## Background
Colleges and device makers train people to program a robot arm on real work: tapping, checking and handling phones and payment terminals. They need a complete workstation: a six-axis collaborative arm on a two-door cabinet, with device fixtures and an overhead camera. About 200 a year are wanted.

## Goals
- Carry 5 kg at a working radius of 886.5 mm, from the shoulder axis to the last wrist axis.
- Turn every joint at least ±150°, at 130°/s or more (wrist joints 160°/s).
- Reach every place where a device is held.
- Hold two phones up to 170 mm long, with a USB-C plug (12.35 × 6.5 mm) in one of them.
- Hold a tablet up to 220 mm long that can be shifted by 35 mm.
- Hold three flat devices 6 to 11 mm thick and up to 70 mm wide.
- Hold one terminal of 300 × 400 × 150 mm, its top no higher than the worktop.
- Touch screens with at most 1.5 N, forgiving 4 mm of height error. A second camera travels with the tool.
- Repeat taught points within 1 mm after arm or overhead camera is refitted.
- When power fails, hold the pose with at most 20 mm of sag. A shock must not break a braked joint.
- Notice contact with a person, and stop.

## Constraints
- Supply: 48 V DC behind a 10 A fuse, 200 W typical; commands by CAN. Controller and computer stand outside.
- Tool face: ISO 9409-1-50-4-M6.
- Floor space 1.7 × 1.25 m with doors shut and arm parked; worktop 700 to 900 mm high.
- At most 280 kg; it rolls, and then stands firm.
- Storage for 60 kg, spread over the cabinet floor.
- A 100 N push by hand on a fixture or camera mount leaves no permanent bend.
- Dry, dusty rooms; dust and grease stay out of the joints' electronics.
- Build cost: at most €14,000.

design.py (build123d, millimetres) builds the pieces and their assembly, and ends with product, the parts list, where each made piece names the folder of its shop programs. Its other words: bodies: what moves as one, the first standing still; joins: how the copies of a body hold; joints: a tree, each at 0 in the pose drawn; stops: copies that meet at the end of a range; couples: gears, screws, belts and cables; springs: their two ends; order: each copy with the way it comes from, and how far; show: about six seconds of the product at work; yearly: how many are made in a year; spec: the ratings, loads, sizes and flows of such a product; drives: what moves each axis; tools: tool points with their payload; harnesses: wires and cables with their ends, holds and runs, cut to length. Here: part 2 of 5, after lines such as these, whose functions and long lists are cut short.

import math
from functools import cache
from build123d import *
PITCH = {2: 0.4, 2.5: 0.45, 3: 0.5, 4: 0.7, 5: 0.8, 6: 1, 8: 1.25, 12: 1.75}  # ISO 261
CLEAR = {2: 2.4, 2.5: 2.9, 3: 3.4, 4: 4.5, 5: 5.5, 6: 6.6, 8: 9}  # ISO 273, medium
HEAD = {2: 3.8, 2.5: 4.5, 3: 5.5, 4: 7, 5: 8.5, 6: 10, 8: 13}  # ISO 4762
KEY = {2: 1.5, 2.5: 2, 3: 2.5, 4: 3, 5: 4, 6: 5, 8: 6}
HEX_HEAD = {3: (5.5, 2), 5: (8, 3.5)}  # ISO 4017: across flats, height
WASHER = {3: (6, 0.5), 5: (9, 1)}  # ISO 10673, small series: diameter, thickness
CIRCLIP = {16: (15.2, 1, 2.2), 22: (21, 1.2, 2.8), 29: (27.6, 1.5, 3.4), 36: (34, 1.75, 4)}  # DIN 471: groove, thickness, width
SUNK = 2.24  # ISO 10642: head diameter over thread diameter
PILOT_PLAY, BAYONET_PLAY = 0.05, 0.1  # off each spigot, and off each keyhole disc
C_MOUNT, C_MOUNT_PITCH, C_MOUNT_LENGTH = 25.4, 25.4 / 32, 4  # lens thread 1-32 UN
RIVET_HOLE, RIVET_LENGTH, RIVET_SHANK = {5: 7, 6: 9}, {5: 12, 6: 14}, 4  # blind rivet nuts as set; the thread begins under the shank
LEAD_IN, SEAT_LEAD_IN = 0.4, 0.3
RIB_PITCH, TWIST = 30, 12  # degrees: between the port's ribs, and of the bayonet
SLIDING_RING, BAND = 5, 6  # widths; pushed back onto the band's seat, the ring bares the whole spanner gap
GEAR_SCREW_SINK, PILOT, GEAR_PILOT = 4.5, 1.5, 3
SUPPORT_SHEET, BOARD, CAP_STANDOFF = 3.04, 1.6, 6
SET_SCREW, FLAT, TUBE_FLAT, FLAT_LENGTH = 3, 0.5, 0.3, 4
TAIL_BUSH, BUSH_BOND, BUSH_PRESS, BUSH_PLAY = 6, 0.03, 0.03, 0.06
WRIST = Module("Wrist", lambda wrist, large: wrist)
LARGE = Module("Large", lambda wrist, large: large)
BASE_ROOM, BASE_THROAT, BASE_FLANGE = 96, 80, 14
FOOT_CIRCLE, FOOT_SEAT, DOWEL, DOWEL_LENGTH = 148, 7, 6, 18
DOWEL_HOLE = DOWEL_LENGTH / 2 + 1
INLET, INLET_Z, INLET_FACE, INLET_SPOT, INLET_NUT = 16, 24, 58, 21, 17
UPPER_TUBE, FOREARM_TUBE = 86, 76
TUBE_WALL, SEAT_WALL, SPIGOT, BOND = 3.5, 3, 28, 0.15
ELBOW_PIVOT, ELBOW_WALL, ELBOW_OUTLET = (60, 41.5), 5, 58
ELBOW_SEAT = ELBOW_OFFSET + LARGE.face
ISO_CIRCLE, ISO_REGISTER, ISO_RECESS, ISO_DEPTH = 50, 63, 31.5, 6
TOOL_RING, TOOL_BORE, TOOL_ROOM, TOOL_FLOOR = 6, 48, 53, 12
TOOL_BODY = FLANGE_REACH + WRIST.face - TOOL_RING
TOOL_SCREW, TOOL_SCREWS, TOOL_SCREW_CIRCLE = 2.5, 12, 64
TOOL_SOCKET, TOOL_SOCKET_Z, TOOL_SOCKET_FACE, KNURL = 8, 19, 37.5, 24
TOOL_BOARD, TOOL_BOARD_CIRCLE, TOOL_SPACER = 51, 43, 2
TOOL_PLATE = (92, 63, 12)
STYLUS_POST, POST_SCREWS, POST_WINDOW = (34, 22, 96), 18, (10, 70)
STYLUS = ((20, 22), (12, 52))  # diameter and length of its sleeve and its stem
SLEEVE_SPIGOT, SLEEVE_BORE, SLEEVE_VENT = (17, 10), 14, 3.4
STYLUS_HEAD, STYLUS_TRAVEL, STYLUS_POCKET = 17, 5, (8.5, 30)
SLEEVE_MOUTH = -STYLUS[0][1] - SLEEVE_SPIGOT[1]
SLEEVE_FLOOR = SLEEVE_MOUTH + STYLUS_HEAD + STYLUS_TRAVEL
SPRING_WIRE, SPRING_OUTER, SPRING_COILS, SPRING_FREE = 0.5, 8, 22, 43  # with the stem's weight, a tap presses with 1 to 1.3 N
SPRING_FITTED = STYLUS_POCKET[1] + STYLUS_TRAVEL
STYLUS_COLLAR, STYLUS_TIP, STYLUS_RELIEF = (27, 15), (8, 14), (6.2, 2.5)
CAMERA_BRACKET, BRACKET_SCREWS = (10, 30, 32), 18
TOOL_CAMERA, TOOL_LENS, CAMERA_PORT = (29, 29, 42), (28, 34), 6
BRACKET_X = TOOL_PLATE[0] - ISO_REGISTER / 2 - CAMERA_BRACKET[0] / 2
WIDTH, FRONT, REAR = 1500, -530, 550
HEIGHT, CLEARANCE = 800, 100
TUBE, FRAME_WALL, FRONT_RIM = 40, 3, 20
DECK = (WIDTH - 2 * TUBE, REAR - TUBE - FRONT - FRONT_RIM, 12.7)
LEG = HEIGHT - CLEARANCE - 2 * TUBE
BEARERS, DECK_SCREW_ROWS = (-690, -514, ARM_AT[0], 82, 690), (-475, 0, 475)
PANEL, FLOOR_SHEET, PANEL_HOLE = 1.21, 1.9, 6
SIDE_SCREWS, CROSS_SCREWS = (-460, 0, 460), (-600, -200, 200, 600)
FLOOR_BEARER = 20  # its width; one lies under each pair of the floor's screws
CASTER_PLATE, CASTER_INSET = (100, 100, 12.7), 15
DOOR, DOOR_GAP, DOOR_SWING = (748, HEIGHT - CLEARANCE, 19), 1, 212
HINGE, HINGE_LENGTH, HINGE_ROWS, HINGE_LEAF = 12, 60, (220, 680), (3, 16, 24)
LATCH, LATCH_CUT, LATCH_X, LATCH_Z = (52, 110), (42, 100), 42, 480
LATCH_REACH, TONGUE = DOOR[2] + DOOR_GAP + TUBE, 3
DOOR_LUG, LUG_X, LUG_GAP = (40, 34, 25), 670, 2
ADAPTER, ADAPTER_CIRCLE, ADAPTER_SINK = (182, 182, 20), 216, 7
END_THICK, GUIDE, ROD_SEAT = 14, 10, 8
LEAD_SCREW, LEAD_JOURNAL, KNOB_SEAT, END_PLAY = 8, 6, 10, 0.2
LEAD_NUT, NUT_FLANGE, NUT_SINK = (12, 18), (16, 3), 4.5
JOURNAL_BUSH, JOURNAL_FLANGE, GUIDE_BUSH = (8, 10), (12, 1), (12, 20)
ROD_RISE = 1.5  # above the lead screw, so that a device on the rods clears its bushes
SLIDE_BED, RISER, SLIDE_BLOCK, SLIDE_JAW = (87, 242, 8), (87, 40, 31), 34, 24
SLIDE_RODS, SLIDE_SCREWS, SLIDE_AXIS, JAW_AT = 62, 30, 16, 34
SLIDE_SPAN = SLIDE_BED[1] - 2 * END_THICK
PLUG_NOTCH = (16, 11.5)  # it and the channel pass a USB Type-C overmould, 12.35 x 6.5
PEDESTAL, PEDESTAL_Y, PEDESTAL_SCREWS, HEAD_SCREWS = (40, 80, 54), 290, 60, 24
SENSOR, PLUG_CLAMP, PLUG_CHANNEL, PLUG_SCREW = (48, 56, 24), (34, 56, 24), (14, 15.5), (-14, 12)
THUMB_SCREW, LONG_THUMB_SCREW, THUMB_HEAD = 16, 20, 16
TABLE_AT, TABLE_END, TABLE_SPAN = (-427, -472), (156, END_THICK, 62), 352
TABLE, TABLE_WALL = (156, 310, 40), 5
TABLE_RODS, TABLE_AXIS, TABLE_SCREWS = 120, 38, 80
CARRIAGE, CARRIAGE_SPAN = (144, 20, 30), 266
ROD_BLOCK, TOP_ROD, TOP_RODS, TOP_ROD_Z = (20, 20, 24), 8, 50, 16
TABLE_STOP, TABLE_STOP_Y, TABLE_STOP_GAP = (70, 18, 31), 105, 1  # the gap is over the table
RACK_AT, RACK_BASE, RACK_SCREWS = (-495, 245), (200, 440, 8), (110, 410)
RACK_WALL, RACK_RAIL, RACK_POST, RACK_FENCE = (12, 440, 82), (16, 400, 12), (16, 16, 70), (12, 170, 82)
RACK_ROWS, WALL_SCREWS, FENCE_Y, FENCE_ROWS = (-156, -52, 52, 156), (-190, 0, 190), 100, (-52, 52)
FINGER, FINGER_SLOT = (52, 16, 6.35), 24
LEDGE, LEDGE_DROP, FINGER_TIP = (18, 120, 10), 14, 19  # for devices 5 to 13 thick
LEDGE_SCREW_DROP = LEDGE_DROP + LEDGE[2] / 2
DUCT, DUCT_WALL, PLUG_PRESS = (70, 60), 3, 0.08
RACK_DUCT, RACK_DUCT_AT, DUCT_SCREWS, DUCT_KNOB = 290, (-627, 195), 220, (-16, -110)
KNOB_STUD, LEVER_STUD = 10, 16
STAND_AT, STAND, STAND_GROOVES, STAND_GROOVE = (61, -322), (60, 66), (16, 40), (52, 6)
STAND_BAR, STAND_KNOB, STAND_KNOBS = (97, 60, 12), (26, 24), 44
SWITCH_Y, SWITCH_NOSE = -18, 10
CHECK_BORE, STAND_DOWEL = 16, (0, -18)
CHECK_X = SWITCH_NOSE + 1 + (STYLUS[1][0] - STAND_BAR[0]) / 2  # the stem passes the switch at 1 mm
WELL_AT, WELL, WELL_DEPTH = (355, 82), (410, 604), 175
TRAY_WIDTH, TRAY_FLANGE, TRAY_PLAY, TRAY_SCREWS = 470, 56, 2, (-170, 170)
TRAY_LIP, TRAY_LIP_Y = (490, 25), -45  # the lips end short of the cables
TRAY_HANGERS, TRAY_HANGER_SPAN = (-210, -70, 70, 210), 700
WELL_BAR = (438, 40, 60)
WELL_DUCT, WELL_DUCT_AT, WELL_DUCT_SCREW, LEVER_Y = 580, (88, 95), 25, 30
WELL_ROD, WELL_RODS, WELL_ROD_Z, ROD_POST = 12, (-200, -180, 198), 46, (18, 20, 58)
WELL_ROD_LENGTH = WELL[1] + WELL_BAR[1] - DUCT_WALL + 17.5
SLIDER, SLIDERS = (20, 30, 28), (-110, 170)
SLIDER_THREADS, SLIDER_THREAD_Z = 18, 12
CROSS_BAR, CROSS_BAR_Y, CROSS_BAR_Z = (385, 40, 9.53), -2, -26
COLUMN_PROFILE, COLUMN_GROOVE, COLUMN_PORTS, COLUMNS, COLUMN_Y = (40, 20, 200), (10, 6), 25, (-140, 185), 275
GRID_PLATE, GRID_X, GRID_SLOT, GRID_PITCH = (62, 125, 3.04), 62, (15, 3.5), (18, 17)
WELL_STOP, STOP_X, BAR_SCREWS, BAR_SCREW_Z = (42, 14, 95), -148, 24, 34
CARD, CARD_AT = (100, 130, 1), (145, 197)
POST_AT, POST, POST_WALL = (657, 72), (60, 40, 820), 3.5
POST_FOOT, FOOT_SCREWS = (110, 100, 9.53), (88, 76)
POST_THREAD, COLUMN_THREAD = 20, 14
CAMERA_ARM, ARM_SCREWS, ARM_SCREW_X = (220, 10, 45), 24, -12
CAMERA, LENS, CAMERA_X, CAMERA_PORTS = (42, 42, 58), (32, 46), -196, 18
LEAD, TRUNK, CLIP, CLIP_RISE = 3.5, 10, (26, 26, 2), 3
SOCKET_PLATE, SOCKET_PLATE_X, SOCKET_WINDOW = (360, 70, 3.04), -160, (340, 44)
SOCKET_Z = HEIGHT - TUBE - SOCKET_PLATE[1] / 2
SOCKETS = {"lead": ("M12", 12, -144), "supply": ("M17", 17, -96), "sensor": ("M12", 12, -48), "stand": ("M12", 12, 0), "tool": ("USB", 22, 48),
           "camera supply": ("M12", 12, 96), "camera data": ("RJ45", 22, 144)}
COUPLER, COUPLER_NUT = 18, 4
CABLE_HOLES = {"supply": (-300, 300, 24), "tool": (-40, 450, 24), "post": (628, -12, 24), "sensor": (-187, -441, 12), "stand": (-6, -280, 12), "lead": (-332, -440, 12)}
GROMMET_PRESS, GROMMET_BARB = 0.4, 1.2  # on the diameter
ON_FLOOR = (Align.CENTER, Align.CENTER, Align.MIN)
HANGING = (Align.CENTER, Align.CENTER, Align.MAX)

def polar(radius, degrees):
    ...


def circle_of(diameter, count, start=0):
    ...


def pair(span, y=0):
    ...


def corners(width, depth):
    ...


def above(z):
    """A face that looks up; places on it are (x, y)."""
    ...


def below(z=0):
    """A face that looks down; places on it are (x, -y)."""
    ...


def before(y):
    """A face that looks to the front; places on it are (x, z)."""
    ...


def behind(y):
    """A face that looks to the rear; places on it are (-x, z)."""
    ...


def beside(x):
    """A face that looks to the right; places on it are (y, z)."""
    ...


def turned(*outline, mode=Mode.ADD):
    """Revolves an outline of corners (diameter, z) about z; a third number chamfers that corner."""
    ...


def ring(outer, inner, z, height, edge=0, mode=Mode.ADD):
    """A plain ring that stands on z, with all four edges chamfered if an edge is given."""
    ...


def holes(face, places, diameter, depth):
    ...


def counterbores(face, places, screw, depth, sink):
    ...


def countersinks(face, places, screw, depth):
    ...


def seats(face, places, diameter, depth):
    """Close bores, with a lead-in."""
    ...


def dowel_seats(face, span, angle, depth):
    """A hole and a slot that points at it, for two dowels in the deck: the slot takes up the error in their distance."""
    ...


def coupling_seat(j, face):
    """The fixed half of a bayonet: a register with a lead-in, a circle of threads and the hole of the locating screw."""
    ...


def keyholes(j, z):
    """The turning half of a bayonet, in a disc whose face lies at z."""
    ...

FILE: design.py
def link_pin_holes(radius, places, diameter):
    """Two opposite holes along y at each place (x, z)."""
    holes(before(-radius), places, diameter, 2 * radius)


@cache
def make_link_flange(j, tube, collar):
    """The end of an arm tube: a keyhole disc, the spanner gap, the seat of ring and band, and a spigot for bonding."""
    spigot, band = tube - 2 * SEAT_WALL - BOND, j.rim + SLIDING_RING + BAND
    with BuildPart() as flange:
        turned((j.neck - 13, 0, 1), (j.register - BAYONET_PLAY, 0, LEAD_IN), (j.register - BAYONET_PLAY, j.disc), (j.neck, j.disc), (j.neck, j.disc + j.gap),
               (j.register, j.disc + j.gap), (j.register, band), (j.port, band), (j.port, (band + collar) / 2), (tube, collar), (spigot, collar),
               (spigot, collar + SPIGOT, 1), (spigot - 7, collar + SPIGOT, 0.5), (spigot - 7, collar), (j.neck - 13, collar, 1))
        keyholes(j, 0)
        link_pin_holes(tube / 2, [(0, collar + SPIGOT / 2)], DOWEL - 0.02)
    return flange.part


@cache
def make_arm_tube(diameter, length):
    seat, bore = diameter - 2 * SEAT_WALL, diameter - 2 * TUBE_WALL
    with BuildPart() as tube:
        turned((seat, 0, 0.5), (diameter, 0), (diameter, length), (seat, length, 0.5), (seat, length - SPIGOT - 1), (bore, length - SPIGOT - 2), (bore, SPIGOT + 2), (seat, SPIGOT + 1))
        link_pin_holes(diameter / 2, [(0, SPIGOT / 2), (0, length - SPIGOT / 2)], DOWEL + 0.02)
    return tube.part


@cache
def elbow_body(inset=0):
    """A quarter bend that narrows from the large coupling, about z, to the forearm tube, along x."""
    x, z = ELBOW_PIVOT
    mouth, outlet = LARGE.port / 2 - 0.3, FOREARM_TUBE / 2 + 0.5
    with BuildPart() as body:
        for k in range(5):
            c, s = polar(1, k * 90 / 4)
            near, far = 1 / math.hypot(c / (x - mouth), s / (z - outlet)), 1 / math.hypot(c / (x + mouth), s / (z + outlet))
            with BuildSketch(Plane((x - c * (near + far) / 2, 0, z - s * (near + far) / 2), (c, 0, s), (s, 0, -c))):
                Circle((far - near) / 2 - inset)
        loft()
    return body.part


@cache
def elbow_room(beyond=0):
    """The elbow's hollow, which leaves a thick flange for the coupling's threads."""
    with BuildPart() as room:
        add(elbow_body(ELBOW_WALL))
        split(bisect_by=above(ELBOW_SEAT - BASE_FLANGE - 4), keep=Keep.BOTTOM)
        split(bisect_by=beside(ELBOW_PIVOT[0] - 8), keep=Keep.BOTTOM)
        with BuildSketch(above(ELBOW_SEAT - BASE_FLANGE - 8)):
            Circle(BASE_THROAT / 2)
        extrude(amount=BASE_FLANGE + 8 + LARGE.rim + beyond)
        with BuildSketch(beside(ELBOW_PIVOT[0] / 2)):
            Circle(ELBOW_OUTLET / 2)
        extrude(amount=ELBOW_PIVOT[0] / 2 + SPIGOT + beyond)
    return room.part


@cache
def make_elbow():
    with BuildPart() as elbow:
        add(elbow_body())
        ring(LARGE.port, 0, ELBOW_PIVOT[1], ELBOW_SEAT + LARGE.rim - ELBOW_PIVOT[1])
        with BuildSketch(beside(ELBOW_PIVOT[0])):
            Circle((FOREARM_TUBE - 2 * SEAT_WALL - BOND) / 2)
        extrude(amount=SPIGOT)
        chamfer(elbow.edges().sort_by(Axis.X)[-1], LEAD_IN)
        add(elbow_room(1), mode=Mode.SUBTRACT)
        coupling_seat(LARGE, above(ELBOW_SEAT))
        link_pin_holes(FOREARM_TUBE / 2, [(ELBOW_PIVOT[0] + SPIGOT / 2, 0)], DOWEL - 0.02)
    return elbow.part


def tool_screws():
    return circle_of(TOOL_SCREW_CIRCLE, TOOL_SCREWS, RIB_PITCH / 2)


@cache
def make_tool_ring():
    """z = 0 is the coupling's face."""
    j, pilot = WRIST, TOOL_ROOM - PILOT_PLAY
    with BuildPart() as part:
        turned((TOOL_BORE, -TOOL_RING - PILOT), (pilot, -TOOL_RING - PILOT, LEAD_IN), (pilot, -TOOL_RING), (j.port, -TOOL_RING, LEAD_IN), (j.port, j.rim), (TOOL_BORE, j.rim))
        coupling_seat(j, above(0))
        countersinks(above(0), tool_screws(), TOOL_SCREW, TOOL_RING)
    return part.part


@cache
def make_tool_flange():
    """z = 0 is the ISO 9409-1-50-4-M6 face; pin hole and socket lie toward +y."""
    with BuildPart() as flange:
        turned((0, ISO_DEPTH), (ISO_RECESS, ISO_DEPTH), (ISO_RECESS, 0, LEAD_IN), (ISO_REGISTER, 0, 0.5), (ISO_REGISTER, ISO_DEPTH), (WRIST.port, ISO_DEPTH, 2),
               (WRIST.port, TOOL_BODY, LEAD_IN), (TOOL_ROOM, TOOL_BODY, LEAD_IN), (TOOL_ROOM, TOOL_FLOOR), (0, TOOL_FLOOR))
        holes(below(), circle_of(ISO_CIRCLE, 4, 45), 6, 9.5)
        holes(below(), [(0, -ISO_CIRCLE / 2)], DOWEL + 0.02, ISO_DEPTH + 1)
        holes(above(TOOL_BODY), tool_screws(), TOOL_SCREW, 7)
        holes(above(TOOL_FLOOR), circle_of(TOOL_BOARD_CIRCLE, 2), 2.5, 7)
        holes(behind(WRIST.port / 2), [(0, TOOL_SOCKET_Z)], 11.5, WRIST.port / 2 - TOOL_SOCKET_FACE)
        holes(behind(TOOL_SOCKET_FACE), [(0, TOOL_SOCKET_Z)], TOOL_SOCKET, TOOL_SOCKET_FACE - TOOL_ROOM / 2 + 1)
    return flange.part


@cache
def make_tool_board():
    with BuildPart() as board:
        Cylinder(TOOL_BOARD / 2, BOARD, align=ON_FLOOR)
        holes(above(BOARD), circle_of(TOOL_BOARD_CIRCLE, 2), 2.7, BOARD)
    return board.part


@cache
def make_tool_socket():
    """Screws into a wall whose face is z = 0, as the base's socket does."""
    with BuildPart() as socket:
        turned((0, -8), (TOOL_SOCKET, -8), (TOOL_SOCKET, 0), (11, 0), (11, 3, 0.5), (9, 3), (9, 4), (11, 4), (11, 13, 0.8), (0, 13))
        with Locations(above(4)), PolarLocations(11 / 2, KNURL):
            Box(0.6, 0.6, 9, rotation=(0, 0, 45), align=ON_FLOOR, mode=Mode.SUBTRACT)
    return socket.part


@cache
def make_base_socket():
    with BuildPart() as socket:
        turned((0, -10), (INLET, -10), (INLET, 0), (20, 0), (20, 3, 0.5), (INLET_NUT, 3), (INLET_NUT, 12, 0.6), (0, 12))
    return socket.part


@cache
def make_round_plug(diameter, length, cable, nut):
    with BuildPart() as plug:
        turned((0, 8), (nut, 8), (nut, 0), (diameter, 0, 0.5), (diameter, length * 0.3), (diameter - 2, length * 0.3), (diameter - 2, length * 0.7), (cable + 3, length), (0, length))
    return plug.part


# ---------------------------------------------------------------- Touch stylus; each piece but the spring hangs from z = 0


@cache
def make_tool_plate():
    length, width, thick = TOOL_PLATE
    with BuildPart() as plate:
        with BuildSketch():
            with Locations(((length - width) / 2, 0)):
                RectangleRounded(length, width, 5)
        extrude(amount=-thick)
        Cylinder((ISO_RECESS - PILOT_PLAY) / 2, 4, align=ON_FLOOR)
        chamfer(plate.edges().sort_by(Axis.Z)[-1], LEAD_IN)
        counterbores(below(-thick), circle_of(ISO_CIRCLE, 4, 45), 6, thick, 6.5)
        counterbores(above(4), pair(POST_SCREWS), 4, thick + 4, 5)
        counterbores(above(0), [(BRACKET_X, y) for y, _ in pair(BRACKET_SCREWS)], 3, thick, 3.5)
        holes(above(0), [(ISO_CIRCLE / 2, 0)], DOWEL - 0.02, 6)
    return plate.part


@cache
def make_stylus_post():
    width, depth, length = STYLUS_POST
    with BuildPart() as post:
        Box(*STYLUS_POST, align=HANGING)
        with BuildSketch(Plane.XZ):
            with Locations((0, -length / 2 + 5)):
                SlotOverall(POST_WINDOW[1], POST_WINDOW[0], rotation=90)
        extrude(amount=depth, both=True, mode=Mode.SUBTRACT)
        holes(above(0), pair(POST_SCREWS), 4, 12)
        holes(below(-length), [(0, 0)], 8, length / 2)
    return post.part


@cache
def make_stylus_sleeve():
    """Guides the stem's head; the air behind it leaves through the stud."""
    (neck, length), spigot = STYLUS[0], SLEEVE_SPIGOT[0] - PILOT_PLAY
    with BuildPart() as sleeve:
        turned((SLEEVE_VENT, 10), (8, 10, 0.8), (8, STYLUS_RELIEF[1]), STYLUS_RELIEF, (STYLUS_RELIEF[0], 0), (neck, 0, 0.5), (neck, -length, 0.5), (spigot, -length),
               (spigot, SLEEVE_MOUTH, 0.3), (SLEEVE_BORE, SLEEVE_MOUTH, 0.3), (SLEEVE_BORE, SLEEVE_FLOOR), (SLEEVE_VENT, SLEEVE_FLOOR))
    return sleeve.part


@cache
def make_stylus():
    """The sliding stem, at rest on the collar; z = 0 is the sleeve's."""
    stem, head, top, end = STYLUS[1][0], SLEEVE_BORE - 0.06, SLEEVE_MOUTH + STYLUS_HEAD, -STYLUS[0][1] - STYLUS[1][1]
    with BuildPart() as stylus:
        turned((0, top), (head, top, 0.5), (head, SLEEVE_MOUTH), (stem, SLEEVE_MOUTH), (stem, end, 1), (5, end), (5, end - 8, 0.5), (0, end - 8))
        holes(above(top), [(0, 0)], *STYLUS_POCKET)
    return stylus.part


@cache
def make_stylus_spring():
    with BuildPart() as spring:
        ring(SPRING_OUTER, SPRING_OUTER - 2 * SPRING_WIRE, 0, SPRING_FITTED)
    return spring.part


@cache
def make_stylus_collar():
    """Sits on the sleeve's spigot, and keeps the stem in."""
    (diameter, length), (spigot, depth), bore = STYLUS_COLLAR, SLEEVE_SPIGOT, STYLUS[1][0] + 0.2
    with BuildPart() as collar:
        turned((spigot, 0, LEAD_IN), (diameter, 0, 0.8), (diameter, -length, 0.8), (bore, -length, LEAD_IN), (bore, -depth), (spigot, -depth))
        holes(behind(diameter / 2), [(0, -depth / 2)], SET_SCREW, diameter / 2)
    return collar.part


@cache
def make_stylus_tip():
    (diameter, length), bore = STYLUS_TIP, 4.5  # stretched by a tenth over its pin
    with BuildPart() as tip:
        turned((bore, 0, 0.5), (diameter, 0), (diameter, -length, 2.5), (0, -length), (0, -8), (bore, -8))
    return tip.part


@cache
def make_camera_bracket():
    with BuildPart() as bracket:
        Box(*CAMERA_BRACKET, align=HANGING)
        holes(above(0), [(0, y) for y, _ in pair(BRACKET_SCREWS)], 3, 10)
        holes(beside(CAMERA_BRACKET[0] / 2), pair(BRACKET_SCREWS, 8 - CAMERA_BRACKET[2]), CLEAR[3], CAMERA_BRACKET[0])
    return bracket.part


@cache
def make_tool_camera():
    with BuildPart() as camera:
        Box(*TOOL_CAMERA, align=HANGING)
        chamfer(camera.edges().filter_by(Axis.Z), 1.5)
        holes(beside(TOOL_CAMERA[0] / 2), pair(BRACKET_SCREWS, 9 - CAMERA_BRACKET[2]), 3, 6)
        with Locations((-CAMERA_PORT, 0)):
            Box(8.5, 8, 9, align=HANGING, mode=Mode.SUBTRACT)  # USB-B socket
        holes(below(-TOOL_CAMERA[2]), [(0, 0)], C_MOUNT, C_MOUNT_LENGTH + 2)
    return camera.part


@cache
def make_lens(diameter, length):
    with BuildPart() as lens:
        turned((0, C_MOUNT_LENGTH), (C_MOUNT, C_MOUNT_LENGTH), (C_MOUNT, 0), (diameter, 0, 0.5), (diameter, -length / 2), (diameter - 2, -length / 2), (diameter - 2, -length / 2 - 2),
               (diameter, -length / 2 - 2), (diameter, -length, 0.5), (diameter - 4, -length), (diameter - 8, 2 - length), (0, 2 - length))
    return lens.part


# ---------------------------------------------------------------- Cabinet


def box_tube(width, height, wall, length, corner=0):
    """A hollow section along y, about its middle."""
    with BuildSketch(Plane.XZ) as section:
        if corner:
            RectangleRounded(width, height, corner)
            RectangleRounded(width - 2 * wall, height - 2 * wall, corner - wall, mode=Mode.SUBTRACT)
        else:
            Rectangle(width, height)
            Rectangle(width - 2 * wall, height - 2 * wall, mode=Mode.SUBTRACT)
    extrude(section.sketch, length / 2, both=True)


@cache
def make_frame_tube(length, width=TUBE, side=(), top=(), top_thread=5):
    """A tube of the frame, with holes for rivet nuts: for a panel in its side, and for the deck or the floor in its top."""
    with BuildPart() as tube:
        box_tube(width, TUBE, FRAME_WALL, length, FRAME_WALL + 1)
        if side:
            holes(beside(width / 2), [(y, 0) for y in side], RIVET_HOLE[5], FRAME_WALL)
        if top:
            holes(above(TUBE / 2), [(0, y) for y in top], RIVET_HOLE[top_thread], FRAME_WALL)
    return tube.part


def make_side_rail():
    return make_frame_tube(REAR - FRONT, side=SIDE_SCREWS)


def make_cross_rail():
    return make_frame_tube(DECK[0], side=CROSS_SCREWS, top=CROSS_SCREWS)


def make_front_rim():
    return make_frame_tube(DECK[0], FRONT_RIM)


def make_leg():
    return make_frame_tube(LEG)


def make_deck_bearer():
    return make_frame_tube(DECK[1], top=DECK_SCREW_ROWS, top_thread=6)


def make_floor_bearer():
    """Welded between the sills along its upright sides only, so that the floor lies flat on it."""
    return make_frame_tube(REAR - FRONT - 2 * TUBE, FLOOR_BEARER)


@cache
def make_caster_plate():
    with BuildPart() as plate:
        with BuildSketch():
            RectangleRounded(*CASTER_PLATE[:2], 5)
        extrude(amount=CASTER_PLATE[2])
        holes(above(CASTER_PLATE[2]), [(CASTER_INSET, CASTER_INSET)], 12, CASTER_PLATE[2])
    return plate.part


@cache
def make_caster():
    high = CLEARANCE - CASTER_PLATE[2]
    with BuildPart() as caster:
        turned((0, 0), (50, 0, 1), (50, 12, 3), (20, 12), (20, 26), (56, 26), (56, 36), (44, 36), (64, high - 14), (72, high - 12), (72, high), (12, high), (12, high + 14, 1), (0, high + 14))
        with BuildSketch(Plane.XZ):
            Polygon((10, 42), (50, 22), (62, 30), (52, 62), (10, high - 16), align=None)
        extrude(amount=17, both=True)
        with Locations((54, 0, 30)):
            Cylinder(25, 25, rotation=(90, 0, 0))
    return caster.part


@cache
def make_deck():
    with BuildPart() as deck:
        with BuildSketch():
            RectangleRounded(DECK[0] - 3, DECK[1] - 3, 3)
            with Locations(WELL_AT):
                RectangleRounded(*WELL, 8, mode=Mode.SUBTRACT)
        extrude(amount=DECK[2])
        top = above(DECK[2])
        countersinks(top, [(x, y) for x in BEARERS for y in DECK_SCREW_ROWS], 6, DECK[2])
        for diameter, places in DECK_HOLES.items():
            holes(top, places, diameter, DECK[2])
        for x, y, diameter in CABLE_HOLES.values():
            holes(top, [(x, y)], diameter, DECK[2])
    return deck.part


@cache
def make_panel(width, height, thick, columns, span):
    with BuildPart() as panel:
        with BuildSketch():
            RectangleRounded(width, height, 2)
        extrude(amount=thick)
        holes(above(thick), [(x, y) for x in columns for y, _ in pair(span)], PANEL_HOLE, thick)
    return panel.part


def make_side_panel():
    return make_panel(REAR - FRONT - 2 * HINGE_LEAF[1] - 4, HEIGHT - CLEARANCE - 8, PANEL, SIDE_SCREWS, LEG + TUBE)


def make_rear_panel():
    with BuildPart() as panel:
        add(make_panel(WIDTH - 2, HEIGHT - CLEARANCE - 2, PANEL, CROSS_SCREWS, LEG + TUBE))
        with BuildSketch():
            with Locations((SOCKET_PLATE_X, (HEIGHT + CLEARANCE) / 2 - SOCKET_Z)):
                RectangleRounded(*SOCKET_WINDOW, 6)
        extrude(amount=PANEL, mode=Mode.SUBTRACT)
    return panel.part


def make_socket_plate():
    with BuildPart() as plate:
        Box(*SOCKET_PLATE, align=ON_FLOOR)
        fillet(plate.edges().filter_by(Axis.Z).group_by(Axis.Y)[-1], 5)
        for _, size, x in SOCKETS.values():
            holes(above(SOCKET_PLATE[2]), [(x, 0)], size + 0.5, SOCKET_PLATE[2])
    return plate.part


@cache
def make_coupler(size):
    """A feed-through socket whose flange lies on z = 0."""
    with BuildPart() as coupler:
        turned((0, -COUPLER), (size, -COUPLER, 0.5), (size, 0), (size + 5, 0), (size + 5, 3, 0.5), (size, 3), (size, 12, 0.5), (size - 3, 12), (size - 3, 3), (0, 3))
    return coupler.part


@cache
def make_coupler_nut(size):
    with BuildPart() as nut:
        with BuildSketch():
            RegularPolygon((size + 5) / 2, 6, major_radius=False)
            Circle(size / 2, mode=Mode.SUBTRACT)
        extrude(amount=COUPLER_NUT)
    return nut.part


def make_floor():
    with BuildPart() as floor:
        add(make_panel(DECK[0] - 12, REAR - FRONT - 8, FLOOR_SHEET, CROSS_SCREWS, REAR - FRONT - TUBE))
        with BuildSketch():
            with Locations((0, (FRONT - REAR) / 2)):
                RectangleRounded(TUBE + 12, 2 * TUBE + 12, 3)  # round the middle leg
        extrude(amount=FLOOR_SHEET, mode=Mode.SUBTRACT)
    return floor.part


def folded(plane, points, width, thick=PANEL):
    """A strip of sheet along a line of square bends, with an inner radius of one thickness; the points lie in the middle of the sheet."""
    with BuildSketch(plane) as strip:
        with BuildLine():
            FilletPolyline(*points, radius=1.5 * thick)
        trace(line_width=thick)
    extrude(strip.sketch, width / 2, both=True)


def latch_place(hand):
    """The middle of the latch on a door's face; hand is -1 for the left door and 1 for the right."""
    return hand * (LATCH_X - (WIDTH - DOOR[0]) / 2), LATCH_Z - (HEIGHT + CLEARANCE) / 2


@cache
def make_door(hand):
    """A shallow pan: its face lies on y = 0 and its four flanges point to the rear."""
    width, height, depth = DOOR
    x, z, skin, bend = (width - PANEL) / 2, (height - PANEL) / 2, PANEL / 2, 2 * PANEL + 1
    with BuildPart() as door:
        folded(Plane.XY, [(-x, depth), (-x, skin), (x, skin), (x, depth)], height - 2 * bend)
        folded(Plane.YZ, [(depth, -z), (skin, -z), (skin, z), (depth, z)], width - 2 * bend)
        with BuildSketch(Plane.XZ):
            with Locations(latch_place(hand)):
                RectangleRounded(*LATCH_CUT, 2)
        extrude(amount=-PANEL, mode=Mode.SUBTRACT)
    return door.part


@cache
def make_door_lug():
    """Its foot lies on the door's skin, y = 0. Its arm reaches under the front rim, so that only an open door lifts off."""
    width, reach, foot = DOOR_LUG
    with BuildPart() as lug:
        folded(Plane.YZ, [(FLOOR_SHEET / 2, -foot), (FLOOR_SHEET / 2, -FLOOR_SHEET / 2), (reach, -FLOOR_SHEET / 2)], width, FLOOR_SHEET)
    return lug.part


@cache
def make_hinge_pin(hand):
    with BuildPart() as half:
        with Locations((hand * (HINGE_LEAF[0] - HINGE) / 2, HINGE_LEAF[1] / 2, -1)):
            Box(*HINGE_LEAF, align=HANGING)
        turned((0, -HINGE_LENGTH / 2), (HINGE, -HINGE_LENGTH / 2, 4), (HINGE, 0), (7, 0), (7, 18, 1), (0, 18))
    return half.part


@cache
def make_hinge_socket(hand):
    with BuildPart() as half:
        with Locations((hand * (HINGE_LEAF[0] - HINGE) / 2, -HINGE_LEAF[1] / 2, 1)):
            Box(*HINGE_LEAF, align=ON_FLOOR)
        turned((0, 0), (HINGE, 0), (HINGE, HINGE_LENGTH / 2, 4), (0, HINGE_LENGTH / 2))
        holes(below(), [(0, 0)], 7.2, 19)
    return half.part


@cache
def make_latch_cup():
    """The recessed case of a door latch: its bezel lies on z = 0, and two spring barbs catch behind the sheet."""
    width, height = LATCH_CUT[0] - 0.4, LATCH_CUT[1] - 0.4
    with BuildPart() as cup:
        with BuildSketch():
            RectangleRounded(*LATCH, 4)
        extrude(amount=2)
        with BuildSketch():
            RectangleRounded(width, height, 2)
        extrude(amount=-16)
        with Locations((0, 0, -PANEL - 0.05)):
            Box(width + 1.6, 20, 2, align=HANGING)
        with BuildSketch(above(2)):
            RectangleRounded(width - 4, height - 4, 3)
        extrude(amount=-15, mode=Mode.SUBTRACT)
        holes(above(0), [(0, 0)], 8.1, 16)
    return cup.part


@cache
def make_latch_cam():
    with BuildPart() as cam:
        turned((0, -9), (24, -9, 1), (24, -13), (8, -13), (8, -16.1), (14, -16.1), (14, -19), (8, -19), (8, -LATCH_REACH), (0, -LATCH_REACH))
        with Locations((0, 0, -9)):
            Box(6, 24, 9, align=ON_FLOOR)
        with Locations((0, 0, -LATCH_REACH)):
            Box(5.6, 5.6, TONGUE - 0.3, align=HANGING)
        holes(below(-LATCH_REACH - TONGUE), [(0, 0)], 4, 12)
    return cam.part


@cache
def make_latch_tongue():
    """Points along x and lies behind the middle leg."""
    with BuildPart() as tongue:
        with BuildSketch(above(-LATCH_REACH)):
            SlotCenterPoint((12, 0), (0, 0), 16)
            Rectangle(5.7, 5.7, mode=Mode.SUBTRACT)
        extrude(amount=-TONGUE)
    return tongue.part


@cache
def make_adapter_plate():
    with BuildPart() as plate:
        with BuildSketch():
            RectangleRounded(*ADAPTER[:2], 3)
        extrude(amount=ADAPTER[2])
        top = above(ADAPTER[2])
        counterbores(top, circle_of(ADAPTER_CIRCLE, 4, 45), 8, ADAPTER[2], ADAPTER_SINK)
        holes(top, circle_of(FOOT_CIRCLE, 4), 8, ADAPTER[2])
        holes(top, circle_of(FOOT_CIRCLE, 2, 45), DOWEL - 0.02, DOWEL_HOLE)
        dowel_seats(below(), FOOT_CIRCLE, 45, DOWEL_HOLE)
    return plate.part


@cache
def make_deck_grommet(hole):
    shank, tip = hole + GROMMET_PRESS, -DECK[2] - 2
    with BuildPart() as grommet:
        turned((hole - 3, tip), (hole - 1, tip), (hole + GROMMET_BARB, -DECK[2]), (shank, -DECK[2]), (shank, 0), (hole + 6, 0), (hole + 6, 2.5, 1), (hole - 3, 2.5, 1))
    return grommet.part


# ---------------------------------------------------------------- Slides


@cache
def make_riser():
    with BuildPart() as riser:
        Box(*RISER, align=ON_FLOOR)
        holes(above(RISER[2]), pair(SLIDE_SCREWS, (END_THICK - RISER[1]) / 2), CLEAR[5], RISER[2])
    return riser.part


@cache
def make_slide_bed():
    with BuildPart() as bed:
        Box(*SLIDE_BED, align=ON_FLOOR)
        holes(above(SLIDE_BED[2]), corners(SLIDE_SCREWS, SLIDE_BED[1] - END_THICK), CLEAR[5], SLIDE_BED[2])
    return bed.part


def rod_seats(span, z):
    """Two blind seats for guide rods and the seat of the lead screw's bush, in the rear face of an end block."""
    seats(behind(END_THICK / 2), pair(span, z + ROD_RISE), GUIDE + 0.02, ROD_SEAT)
    seats(behind(END_THICK / 2), [(0, z)], JOURNAL_BUSH[0], END_THICK)


def runner_seats(span, z, thick):
    """The seats of two guide bushes and a lead nut, in the front face of a jaw or carriage."""
    seats(before(-thick / 2), pair(span, z + ROD_RISE), GUIDE_BUSH[0], thick)
    holes(before(-thick / 2), [(0, z)], LEAD_NUT[0], thick)
    holes(before(-thick / 2), [(0, z)], NUT_FLANGE[0] + 1, NUT_SINK)


@cache
def make_slide_block():
    with BuildPart() as block:
        Box(SLIDE_BED[0], END_THICK, SLIDE_BLOCK, align=ON_FLOOR)
        rod_seats(SLIDE_RODS, SLIDE_AXIS)
        counterbores(above(SLIDE_BLOCK), pair(SLIDE_SCREWS), 5, SLIDE_BLOCK, 12)
    return block.part


@cache
def make_notched_block():
    """The rear block, through which a plug reaches the device on the rods."""
    with BuildPart() as block:
        add(make_slide_block())
        with Locations((0, 0, SLIDE_BLOCK)):
            Box(PLUG_NOTCH[0], END_THICK, PLUG_NOTCH[1], align=HANGING, mode=Mode.SUBTRACT)
    return block.part


@cache
def make_slide_jaw():
    with BuildPart() as jaw:
        Box(SLIDE_BED[0], SLIDE_JAW, SLIDE_BLOCK, align=ON_FLOOR)
        runner_seats(SLIDE_RODS, SLIDE_AXIS - 1, SLIDE_JAW)
    return jaw.part


@cache
def make_flanged_bush(bore, body, flange):
    """A lead nut or a journal's bush; its flange stands on z = 0."""
    outer, length = body[0] + BUSH_PRESS, body[1] - flange[1]
    with BuildPart() as bush:
        turned((bore, -length), (outer, -length, 0.3), (outer, 0), (flange[0], 0), flange, (bore, flange[1]))
    return bush.part


def make_lead_nut():
    return make_flanged_bush(LEAD_SCREW, LEAD_NUT, NUT_FLANGE)


@cache
def make_guide_bush():
    with BuildPart() as bush:
        ring(GUIDE_BUSH[0] + BUSH_PRESS, GUIDE + 0.04, -GUIDE_BUSH[1], GUIDE_BUSH[1], SEAT_LEAD_IN)
    return bush.part


@cache
def make_rod(diameter, length):
    """Ground shafting, g6, along y."""
    with BuildPart() as rod:
        Cylinder(diameter / 2 - 0.005, length, rotation=(90, 0, 0))
        chamfer(rod.edges().filter_by(GeomType.CIRCLE), LEAD_IN)
    return rod.part


def make_slide_rod():
    return make_rod(GUIDE, SLIDE_SPAN + 2 * ROD_SEAT - 1)


def make_table_rod():
    return make_rod(GUIDE, TABLE_SPAN + 2 * ROD_SEAT - 1)


def make_top_rod():
    return make_rod(TOP_ROD, CARRIAGE_SPAN - ROD_BLOCK[1] + 2 * ROD_SEAT - 1)


def make_well_rod():
    return make_rod(WELL_ROD, WELL_ROD_LENGTH)


def thread_length(span):
    """A lead screw's thread stands between the flanges of its two bushes."""
    return span - 2 * JOURNAL_FLANGE[1] - END_PLAY


@cache
def make_lead_screw(span):
    """Its thread runs from z = 0 down; the long journal above carries the knob."""
    journal, face, end = LEAD_JOURNAL - 0.05, JOURNAL_FLANGE[1] + END_THICK, -thread_length(span)
    with BuildPart() as screw:
        turned((0, face + KNOB_SEAT), (journal, face + KNOB_SEAT, 0.5), (journal, 0), (LEAD_SCREW, 0), (LEAD_SCREW, end), (journal, end), (journal, end - 10, 0.5), (0, end - 10))
        with Locations((0, LEAD_JOURNAL / 2, face + 1)):
            Box(LEAD_JOURNAL, 2 * FLAT, KNOB_SEAT, align=ON_FLOOR, mode=Mode.SUBTRACT)
    return screw.part


@cache
def make_knob(diameter):
    with BuildPart() as knob:
        turned((LEAD_JOURNAL, 0), (13, 0), (13, 8), (diameter, 8, 1), (diameter, 8 + diameter / 2, 2), (0, 8 + diameter / 2), (0, KNOB_SEAT), (LEAD_JOURNAL, KNOB_SEAT))
        holes(above(8 + diameter / 2), circle_of(diameter + 1, 12), 2.5, diameter / 2)
        holes(behind(6.5), [(0, 4)], SET_SCREW, 5)
    return knob.part


@cache
def make_pedestal():
    with BuildPart() as block:
        Box(*PEDESTAL, align=ON_FLOOR)
        counterbores(above(PEDESTAL[2]), [(0, y) for y, _ in pair(PEDESTAL_SCREWS)], 5, PEDESTAL[2], PEDESTAL[2] - 30)
        holes(above(PEDESTAL[2]), pair(HEAD_SCREWS, 18), 4, 13)
    return block.part


@cache
def make_sensor():
    with BuildPart() as sensor:
        Box(*SENSOR, align=ON_FLOOR)
        fillet(sensor.edges().filter_by(Axis.Z), 8)
        chamfer(sensor.edges().group_by(Axis.Z)[-1], 3)
        counterbores(above(SENSOR[2]), pair(HEAD_SCREWS), 4, SENSOR[2], 7)
    return sensor.part


@cache
def make_plug_clamp():
    width, depth, height = PLUG_CLAMP
    with BuildPart() as clamp:
        Box(*PLUG_CLAMP, align=ON_FLOOR)
        with Locations((0, 0, height)):
            Box(PLUG_CHANNEL[0], depth, PLUG_CHANNEL[1], align=HANGING, mode=Mode.SUBTRACT)
        counterbores(above(height), pair(HEAD_SCREWS), 4, height, 7)
        holes(beside(width / 2), [PLUG_SCREW], 4, width / 2)
    return clamp.part


@cache
def make_table_end():
    with BuildPart() as plate:
        Box(*TABLE_END, align=ON_FLOOR)
        rod_seats(TABLE_RODS, TABLE_AXIS)
        holes(below(), pair(TABLE_SCREWS), 5, 12)
    return plate.part


@cache
def make_table():
    """A channel that hangs from z = 0."""
    with BuildPart() as table:
        Box(*TABLE, align=HANGING)
        with Locations((0, 0, -TABLE_WALL)):
            Box(TABLE[0] - 2 * TABLE_WALL, *TABLE[1:], align=HANGING, mode=Mode.SUBTRACT)
        holes(above(0), corners(TOP_RODS, CARRIAGE_SPAN), CLEAR[4], TABLE_WALL)
    return table.part


@cache
def make_carriage():
    axis = TABLE_AXIS - (TABLE_END[2] - TABLE_WALL - CARRIAGE[2])
    with BuildPart() as block:
        Box(*CARRIAGE, align=ON_FLOOR)
        runner_seats(TABLE_RODS, axis, CARRIAGE[1])
        holes(above(CARRIAGE[2]), pair(TOP_RODS), CLEAR[4], CARRIAGE[2])
    return block.part


@cache
def make_table_stop():
    """Slides on the top rods, and clamps a tablet against the front blocks."""
    depth, height, axis = *TABLE_STOP[1:], TOP_ROD_Z - TABLE_STOP_GAP
    with BuildPart() as block:
        Box(*TABLE_STOP, align=ON_FLOOR)
        seats(before(-depth / 2), pair(TOP_RODS, axis), TOP_ROD + 0.1, depth)
        holes(above(height), pair(TOP_RODS), 4, height - axis)
    return block.part


@cache
def make_rod_block():
    with BuildPart() as block:
        Box(*ROD_BLOCK, align=ON_FLOOR)
        fillet(block.edges().filter_by(Axis.Y).group_by(Axis.Z)[-1], 6)
        seats(behind(ROD_BLOCK[1] / 2), [(0, TOP_ROD_Z)], TOP_ROD + 0.02, ROD_SEAT)
        holes(below(), [(0, 0)], 4, 8)
    return block.part


# ---------------------------------------------------------------- Clamp rack and stand


def rack_screws():
    """Places of the screws that hold wall and fence, and of those that hold the posts, from under the rack's base."""
    edge = (RACK_BASE[0] - RACK_WALL[0]) / 2 - 2
    return [(edge, y) for y in WALL_SCREWS] + [(-edge, FENCE_Y + y) for y in FENCE_ROWS], [(0, y) for y in RACK_ROWS]


@cache
def make_rack_base():
    with BuildPart() as base:
        Box(*RACK_BASE, align=ON_FLOOR)
        holes(above(RACK_BASE[2]), corners(*RACK_SCREWS), CLEAR[5], RACK_BASE[2])
        countersinks(below(), [(x, -y) for row in rack_screws() for x, y in row], 5, RACK_BASE[2])
    return base.part


@cache
def make_upright(size, screws, clamps):
    """A wall or post of the rack: threads for its screws below, for thumb screws above, and for the ledges across."""
    with BuildPart() as upright:
        Box(*size, align=ON_FLOOR)
        holes(below(), [(0, y) for y in screws], 5, 14)
        holes(above(size[2]), [(0, y) for y in clamps], 4, 12)
        holes(beside(size[0] / 2), [(y, size[2] - LEDGE_SCREW_DROP) for y in clamps], 4, size[0])
    return upright.part


def make_rack_wall():
    return make_upright(RACK_WALL, WALL_SCREWS, RACK_ROWS)


def make_rack_fence():
    return make_upright(RACK_FENCE, FENCE_ROWS, FENCE_ROWS)


def make_rack_post():
    return make_upright(RACK_POST, (0,), (0,))


@cache
def make_rack_rail():
    with BuildPart() as rail:
        Box(*RACK_RAIL, align=ON_FLOOR)
        holes(above(RACK_RAIL[2]), rack_screws()[1], CLEAR[5], RACK_RAIL[2])
    return rail.part


@cache
def make_rack_ledge():
    """Carries the edge of a device under two fingers."""
    with BuildPart() as ledge:
        Box(*LEDGE)
        holes(beside(LEDGE[0] / 2), [(y, 0) for y in FENCE_ROWS], CLEAR[4], LEDGE[0])
    return ledge.part


@cache
def make_clamp_finger():
    with BuildPart() as finger:
        with BuildSketch():
            RectangleRounded(*FINGER[:2], 3)
            SlotOverall(FINGER_SLOT, 5, mode=Mode.SUBTRACT)
        extrude(amount=FINGER[2])
        holes(above(FINGER[2]), [(FINGER_TIP, 0)], 4, FINGER[2])
    return finger.part


@cache
def make_rack_duct():
    with BuildPart() as duct:
        box_tube(DUCT[1], DUCT[0], DUCT_WALL, RACK_DUCT)
        holes(below(-DUCT[0] / 2), [(0, y) for y, _ in pair(DUCT_SCREWS)], RIVET_HOLE[5], DUCT_WALL)
        holes(above(DUCT[0] / 2), [DUCT_KNOB], RIVET_HOLE[5], DUCT_WALL)
    return duct.part


@cache
def make_duct_plug():
    with BuildPart() as plug:
        Box(*DUCT, 3, align=ON_FLOOR)
        chamfer(plug.edges().group_by(Axis.Z)[-1], 1)
        Box(DUCT[0] - 2 * DUCT_WALL + PLUG_PRESS, DUCT[1] - 2 * DUCT_WALL + PLUG_PRESS, 12, align=HANGING)
        Box(DUCT[0] - 2 * DUCT_WALL - 4, DUCT[1] - 2 * DUCT_WALL - 4, 12, align=HANGING, mode=Mode.SUBTRACT)
    return plug.part

@cache
def make_stand():
    diameter, height = STAND
    with BuildPart() as stand:
        turned((CLEAR[6], 0), (diameter, 0, 0.8), (diameter, height, 0.8), (CLEAR[6], height))
        for z in STAND_GROOVES:
            ring(diameter + 2, STAND_GROOVE[0], z, STAND_GROOVE[1], mode=Mode.SUBTRACT)
        holes(above(height), [STAND_DOWEL], DOWEL - 0.02, DOWEL_HOLE)
        holes(above(DOWEL_HOLE), [STAND_DOWEL], DOWEL + 0.02, DOWEL_HOLE)
    return stand.part


@cache
def make_stand_bar():
    """The arm dips its stylus into the bore, where the switch checks that it is there and straight."""
    with BuildPart() as bar:
        Box(*STAND_BAR, align=ON_FLOOR)
        counterbores(above(STAND_BAR[2]), [(0, 0)], 6, STAND_BAR[2], 7)
        holes(above(STAND_BAR[2]), pair(STAND_KNOBS), 5, STAND_BAR[2])
        holes(above(STAND_BAR[2]), [STAND_DOWEL], DOWEL + 0.02, STAND_BAR[2])
        holes(above(STAND_BAR[2]), [(CHECK_X, SWITCH_Y)], CHECK_BORE, STAND_BAR[2])
        holes(beside(CHECK_X), [(SWITCH_Y, STAND_BAR[2] / 2)], 8, STAND_BAR[0] / 2)
    return bar.part


@cache
def make_stop_knob():
    diameter, height = STAND_KNOB
    with BuildPart() as knob:
        turned((0, -KNOB_STUD), (5, -KNOB_STUD, 0.6), (5, 0), (diameter - 10, 0), (diameter - 10, 6), (diameter, 6, 1), (diameter, height, 4), (0, height))
    return knob.part


@cache
def make_proximity_switch():
    with BuildPart() as switch:
        turned((0, -SWITCH_NOSE), (8, -SWITCH_NOSE), (8, 0), (11, 0), (11, 18), (6, 28), (0, 28))
    return switch.part


# ---------------------------------------------------------------- Well


@cache
def make_well_tray():
    """Hangs under the deck, whose underside is z = 0. Two lips stiffen its floor, which gives 0.03 mm under 10 N, and keep small parts on it."""
    sheet, (lip, high) = FLOOR_SHEET, TRAY_LIP
    x, y, top, low = TRAY_WIDTH / 2 + 2.5 * sheet, (WELL[1] + sheet) / 2 + TRAY_PLAY, -sheet / 2, DECK[2] - WELL_DEPTH - sheet / 2
    with BuildPart() as tray:
        folded(Plane.YZ, [(-y - TRAY_FLANGE, top), (-y, top), (-y, low), (y, low), (y, top), (y + TRAY_FLANGE, top)], TRAY_WIDTH, sheet)
        folded(before(TRAY_LIP_Y), [(-x, low + high), (-x, low), (x, low), (x, low + high)], lip, sheet)
        holes(above(0), tray_screws(), PANEL_HOLE, sheet)
        holes(above(0), tray_hangers(), RIVET_HOLE[5], sheet)
        holes(above(low + sheet), [(x + dx, COLUMN_Y) for x in COLUMNS for dx, _ in pair(COLUMN_PORTS)], CLEAR[5], 2 * sheet)
    return tray.part


def tray_hangers():
    """The tray's own screws, which come down through the deck."""
    return [(x, y) for x in TRAY_HANGERS for y, _ in pair(TRAY_HANGER_SPAN)]


def tray_screws():
    """They pass tray and deck, and go into the front bar and the rod posts."""
    y = (WELL[1] + WELL_BAR[1]) / 2
    return [(x, -y) for x in TRAY_SCREWS] + [(x, y) for x in WELL_RODS]


@cache
def make_well_bar():
    """Along y; its +x side looks into the well."""
    length, width, height = WELL_BAR
    with BuildPart() as bar:
        box_tube(width, height, DUCT_WALL, length)
        holes(below(-height / 2), [(0, x) for x in TRAY_SCREWS], RIVET_HOLE[5], DUCT_WALL)
        holes(beside(width / 2), [(-x, WELL_ROD_Z - height / 2) for x in WELL_RODS], WELL_ROD + 0.2, DUCT_WALL)
        holes(beside(width / 2), [(-x + dx, BAR_SCREW_Z - height / 2) for x in (GRID_X, STOP_X) for dx, _ in pair(BAR_SCREWS)], RIVET_HOLE[5], DUCT_WALL)
    return bar.part


@cache
def make_well_duct():
    with BuildPart() as duct:
        box_tube(*DUCT, DUCT_WALL, WELL_DUCT)
        holes(below(-DUCT[1] / 2), [(WELL_DUCT_SCREW, y) for y in (-DUCT_SCREWS, DUCT_SCREWS)], RIVET_HOLE[5], DUCT_WALL)
        holes(Plane((-DUCT[0] / 2, LEVER_Y, 0), z_dir=(-1, 0, 0)), [(0, 0)], RIVET_HOLE[6], DUCT_WALL)
    return duct.part


@cache
def make_clamping_lever():
    """Screwed home while it is not in use; it takes a bracket that comes with the device under test."""
    with BuildPart() as lever:
        turned((0, -LEVER_STUD), (6, -LEVER_STUD), (6, 0), (13, 0), (13, 12), (17, 12), (17, 32, 2), (0, 32))
        with BuildSketch(Plane.XZ):
            Polygon((0, 18), (45, 32), (45, 39), (0, 30), align=None)
        extrude(amount=5, both=True)
    return lever.part


@cache
def make_rod_post():
    with BuildPart() as post:
        Box(*ROD_POST, align=ON_FLOOR)
        seats(before(-ROD_POST[1] / 2), [(0, WELL_ROD_Z)], WELL_ROD + 0.02, ROD_SEAT)
        holes(below(), [(0, 0)], 5, 15)
    return post.part


@cache
def make_slider():
    """Its bore lies on z = 0; two threads across it take a device's bracket."""
    with BuildPart() as slider:
        with Locations((0, 0, -SLIDER[0] / 2)):
            Box(*SLIDER, align=ON_FLOOR)
        seats(before(-SLIDER[1] / 2), [(0, 0)], WELL_ROD + 0.03, SLIDER[1])
        holes(beside(SLIDER[0] / 2), pair(SLIDER_THREADS, SLIDER_THREAD_Z), 4, SLIDER[0])
        holes(above(SLIDER[2] - SLIDER[0] / 2), [(0, 0)], 4, SLIDER[2] - SLIDER[0] / 2)
    return slider.part


@cache
def make_well_column():
    width, depth, height = COLUMN_PROFILE
    with BuildPart() as column:
        with BuildSketch():
            RectangleRounded(width, depth, 2)
            with Locations((0, -depth / 2), (0, depth / 2)):
                RectangleRounded(COLUMN_GROOVE[0], 2 * COLUMN_GROOVE[1], 1, mode=Mode.SUBTRACT)
            with Locations(*pair(COLUMN_PORTS)):
                Circle((5 - PITCH[5]) / 2, mode=Mode.SUBTRACT)
        extrude(amount=height)
        holes(below(), pair(COLUMN_PORTS), 5, COLUMN_THREAD)
    return column.part


@cache
def make_cross_bar():
    """The rest for a device's rear edge. It slides on the columns, which stand on y = 0."""
    length, width, thick = CROSS_BAR
    with BuildPart() as bar:
        with BuildSketch():
            with Locations((sum(COLUMNS) / 2, CROSS_BAR_Y)):
                RectangleRounded(length, width, 4)
            with Locations(*[(x, 0) for x in COLUMNS]):
                RectangleRounded(COLUMN_PROFILE[0] + 1, COLUMN_PROFILE[1] + 0.5, 2, mode=Mode.SUBTRACT)
        extrude(amount=thick)
        holes(before(CROSS_BAR_Y - width / 2), [(x, thick / 2) for x in COLUMNS], 4, width / 2)
    return bar.part


@cache
def make_grid_plate():
    """Lies flat, with its two screws on y = 0."""
    width, height, thick = GRID_PLATE
    with BuildPart() as plate:
        with BuildSketch():
            with Locations((0, height / 2 - 12)):
                RectangleRounded(width, height, 2)
            with Locations((0, height - 57)), GridLocations(*GRID_PITCH, 3, 5):
                SlotOverall(*GRID_SLOT, rotation=45, mode=Mode.SUBTRACT)
        extrude(amount=thick)
        holes(above(thick), pair(BAR_SCREWS), CLEAR[5], thick)
    return plate.part


@cache
def make_well_stop():
    """Its two screws lie on z = 0."""
    with BuildPart() as stop:
        with Locations((0, 0, -10)):
            Box(*WELL_STOP, align=ON_FLOOR)
        fillet(stop.edges().filter_by(Axis.Y).group_by(Axis.Z)[-1], 10)
        counterbores(behind(WELL_STOP[1] / 2), pair(BAR_SCREWS), 5, WELL_STOP[1], 5)
    return stop.part


@cache
def make_test_card():
    with BuildPart() as card:
        Box(*CARD, align=ON_FLOOR)
    return card.part


# ---------------------------------------------------------------- Camera post


def post_ports():
    return pair(POST[0] - 2 * POST_WALL - 5)


@cache
def make_post():
    width, depth, height = POST
    with BuildPart() as post:
        with BuildSketch():
            RectangleRounded(width, depth, 2)
            RectangleRounded(width - 2 * POST_WALL, depth - 2 * POST_WALL, 2, mode=Mode.SUBTRACT)
            with Locations(*post_ports()):  # screw ports
                Circle(5.5)
                Circle((6 - PITCH[6]) / 2, mode=Mode.SUBTRACT)
        extrude(amount=height)
        holes(below(), post_ports(), 6, POST_THREAD)
        holes(before(-depth / 2), [(ARM_SCREW_X, height - CAMERA_ARM[2] / 2 + z) for z, _ in pair(ARM_SCREWS)], RIVET_HOLE[5], POST_WALL)
    return post.part


@cache
def make_post_foot():
    with BuildPart() as foot:
        with BuildSketch():
            RectangleRounded(*POST_FOOT[:2], 4)
        extrude(amount=POST_FOOT[2])
        holes(above(POST_FOOT[2]), corners(*FOOT_SCREWS), CLEAR[6], POST_FOOT[2])
        dowel_seats(below(), FOOT_SCREWS[0], 0, POST_FOOT[2])
        countersinks(below(), post_ports(), 6, POST_FOOT[2])
    return foot.part


@cache
def make_camera_arm():
    """x = 0 is the post's middle."""
    with BuildPart() as arm:
        Box(*CAMERA_ARM, align=(Align.MAX, Align.CENTER, Align.CENTER))
        holes(before(-CAMERA_ARM[1] / 2), [(ARM_SCREW_X, z) for z, _ in pair(ARM_SCREWS)], CLEAR[5], CAMERA_ARM[1])
        holes(before(-CAMERA_ARM[1] / 2), [(CAMERA_X, z) for z, _ in pair(ARM_SCREWS)], CLEAR[3], CAMERA_ARM[1])
    return arm.part


@cache
def make_overhead_camera():
    with BuildPart() as camera:
        Box(*CAMERA)
        fillet(camera.edges().filter_by(Axis.Z), 4)
        holes(behind(CAMERA[1] / 2), [(0, z) for z, _ in pair(ARM_SCREWS)], 3, 6)
        holes(above(CAMERA[2] / 2), [(CAMERA_PORTS / 2, 0)], 8, 7)  # M8 socket
        with Locations((-CAMERA_PORTS / 2, 0, CAMERA[2] / 2)):
            Box(11.9, 6.9, 13, align=HANGING, mode=Mode.SUBTRACT)  # RJ45 socket
        holes(below(-CAMERA[2] / 2), [(0, 0)], C_MOUNT, C_MOUNT_LENGTH + 2)
    return camera.part


@cache
def make_rounded_box(width, depth, height, corner):
    with BuildPart() as box:
        with BuildSketch():
            RectangleRounded(width, depth, corner)
        extrude(amount=height)
    return box.part


@cache
def make_cable_strap(tube, cable, width):
    """Closed round a tube along z and a cable that lies beside it on +x."""
    with BuildPart() as strap:
        with BuildSketch():
            Circle(tube / 2 + 1.2)
            with Locations((strap_eye(tube, cable), 0)):
                Circle(cable / 2 + 1.2)
                Circle(cable / 2, mode=Mode.SUBTRACT)
            Circle(tube / 2, mode=Mode.SUBTRACT)
        extrude(amount=width / 2, both=True)
    return strap.part


def strap_eye(tube, cable):
    return (tube + cable) / 2 + 1


@cache
def make_cable_clip(cable):
    """Self-adhesive base on z = 0, with an eye along x."""
    with BuildPart() as clip:
        Box(*CLIP, align=ON_FLOOR)
        Box(10, cable + 4, CLIP_RISE + cable + 2, align=ON_FLOOR)
        holes(beside(5), [(0, CLIP_RISE + cable / 2)], cable, 10)
    return clip.part


# ---------------------------------------------------------------- Standard parts


def hex_socket(z, flats, depth):
    with BuildSketch(above(z)) as socket:
        RegularPolygon(flats / 2, 6, major_radius=False)
    extrude(socket.sketch, -depth, mode=Mode.SUBTRACT)


@cache
def make_cap_screw(d, length):
    with BuildPart() as screw:
        turned((0, -length), (d, -length, 0.12 * d), (d, 0), (HEAD[d], 0), (HEAD[d], d, 0.1 * d), (0, d))
        hex_socket(d, KEY[d], 0.55 * d)
    return screw.part


@cache
def make_sunk_screw(d, length):
    with BuildPart() as screw:
        turned((0, -length), (d, -length, 0.1 * d), (d, (1 - SUNK) * d / 2), (SUNK * d, 0), (0, 0))
        hex_socket(0, round(0.64 * d), 0.45 * d)
    return screw.part


@cache
def make_button_screw(d, length):
    with BuildPart() as screw:
        turned((0, -length), (d, -length, 0.12 * d), (d, 0), (1.9 * d, 0), (1.9 * d, 0.1 * d), (1.6 * d, 0.33 * d), (0.8 * d, 0.55 * d), (0, 0.55 * d))
        hex_socket(0.55 * d, round(0.64 * d), 0.35 * d)
    return screw.part


@cache
def make_hex_screw(d, length):
    """With its captive washer, under z = 0."""
    with BuildPart() as screw:
        with BuildSketch():
            RegularPolygon(HEX_HEAD[d][0] / 2, 6, major_radius=False)
        extrude(amount=HEX_HEAD[d][1])
        turned((0, -length), (d, -length, 0.12 * d), (d, 0), (0, 0))
        ring(WASHER[d][0], 0, -WASHER[d][1], WASHER[d][1])
    return screw.part


@cache
def make_set_screw(d, length):
    with BuildPart() as screw:
        turned((0, -length), (d, -length, 0.12 * d), (d, 0), (0, 0))
        hex_socket(0, d / 2, d / 2)
    return screw.part


@cache
def make_thumb_screw(d, length):
    with BuildPart() as screw:
        turned((0, -length), (d, -length, 0.12 * d), (d, 0), (2 * d, 0), (2 * d, 1.5 * d), (THUMB_HEAD, 1.5 * d, 0.4), (THUMB_HEAD, 1.5 * d + 3.5, 0.4), (0, 1.5 * d + 3.5))
    return screw.part


@cache
def make_rivet_nut(d):
    diameter, length = RIVET_HOLE[d], RIVET_LENGTH[d]
    with BuildPart() as nut:
        turned((d + 0.6, 0), (diameter, 0), (diameter, -length, 0.5), (d, -length), (d, -RIVET_SHANK), (d + 0.6, -RIVET_SHANK))
    return nut.part


@cache
def make_dowel(d, length):
    with BuildPart() as pin:
        ring(d, 0, 0, length, 0.5)
    return pin.part


@cache
def make_key(width, length):
    """Lies along z, with its underside on x = 0."""
    with BuildPart() as key:
        with BuildSketch(Plane.YZ):
            SlotOverall(length, width, rotation=90)
        extrude(amount=width)
    return key.part


@cache
def make_circlip(shaft):
    """Hangs under z = 0, and is open toward -x."""
    groove, thick, width = CIRCLIP[shaft]
    eyes = [(-(groove + width) / 2 - 0.4, y) for y, _ in pair(width + 2)]
    with BuildPart() as clip:
        with BuildSketch():
            Circle(groove / 2 + width)
            with Locations(*eyes):
                Circle(width / 2 + 0.4)
            Circle(groove / 2, mode=Mode.SUBTRACT)
            Rectangle(shaft, 1.5, align=(Align.MAX, Align.CENTER), mode=Mode.SUBTRACT)
        extrude(amount=-thick)
        holes(above(0), eyes, 1.7, thick)
    return clip.part


@cache
def make_standoff(length, stud):
    with BuildPart() as post:
        with BuildSketch():
            RegularPolygon(HEX_HEAD[3][0] / 2, 6, major_radius=False, rotation=30)
        extrude(amount=length)
        turned((0, -stud), (3, -stud, 0.4), (3, 0), (0, 0))
        holes(above(length), [(0, 0)], 3, min(7, length - 1.5))
    return post.part


@cache
def make_spacer():
    with BuildPart() as spacer:
        ring(5, 2.7, 0, TOOL_SPACER)
    return spacer.part


# ---------------------------------------------------------------- Parts list

ALU, CAST, STEEL, SHEET = "aluminium 6061-T6", "aluminium A356", "mild steel S235", "steel DC01"
ORANGE, WHITE, GREY = "#f39412 paint", "#e4e5e2 paint", "#c9cac5 paint"
BRIGHT, BLACK = "aluminium", "black anodised"
PIECES = {}


def made(name, material, finish, **more):
    PIECES[name] = {"folder": name.lower().replace(" ", "_"), "material": material, "finish": finish, **more}


def bought(name, sold_as, material=None, finish=None, grams=None, **more):
    PIECES[name] = {key: value for key, value in {"bought": sold_as, "material": material, "finish": finish, "grams": grams, **more}.items() if value}


def thread(d, start, end, male=False, pitch=None):
    return {"male": male, "d": d, "pitch": pitch or PITCH[d], "from": list(start), "to": list(end)}


def c_mount(z=0, male=False):
    return thread(C_MOUNT, (0, 0, z), (0, 0, z + C_MOUNT_LENGTH + (0 if male else 2)), male, C_MOUNT_PITCH)
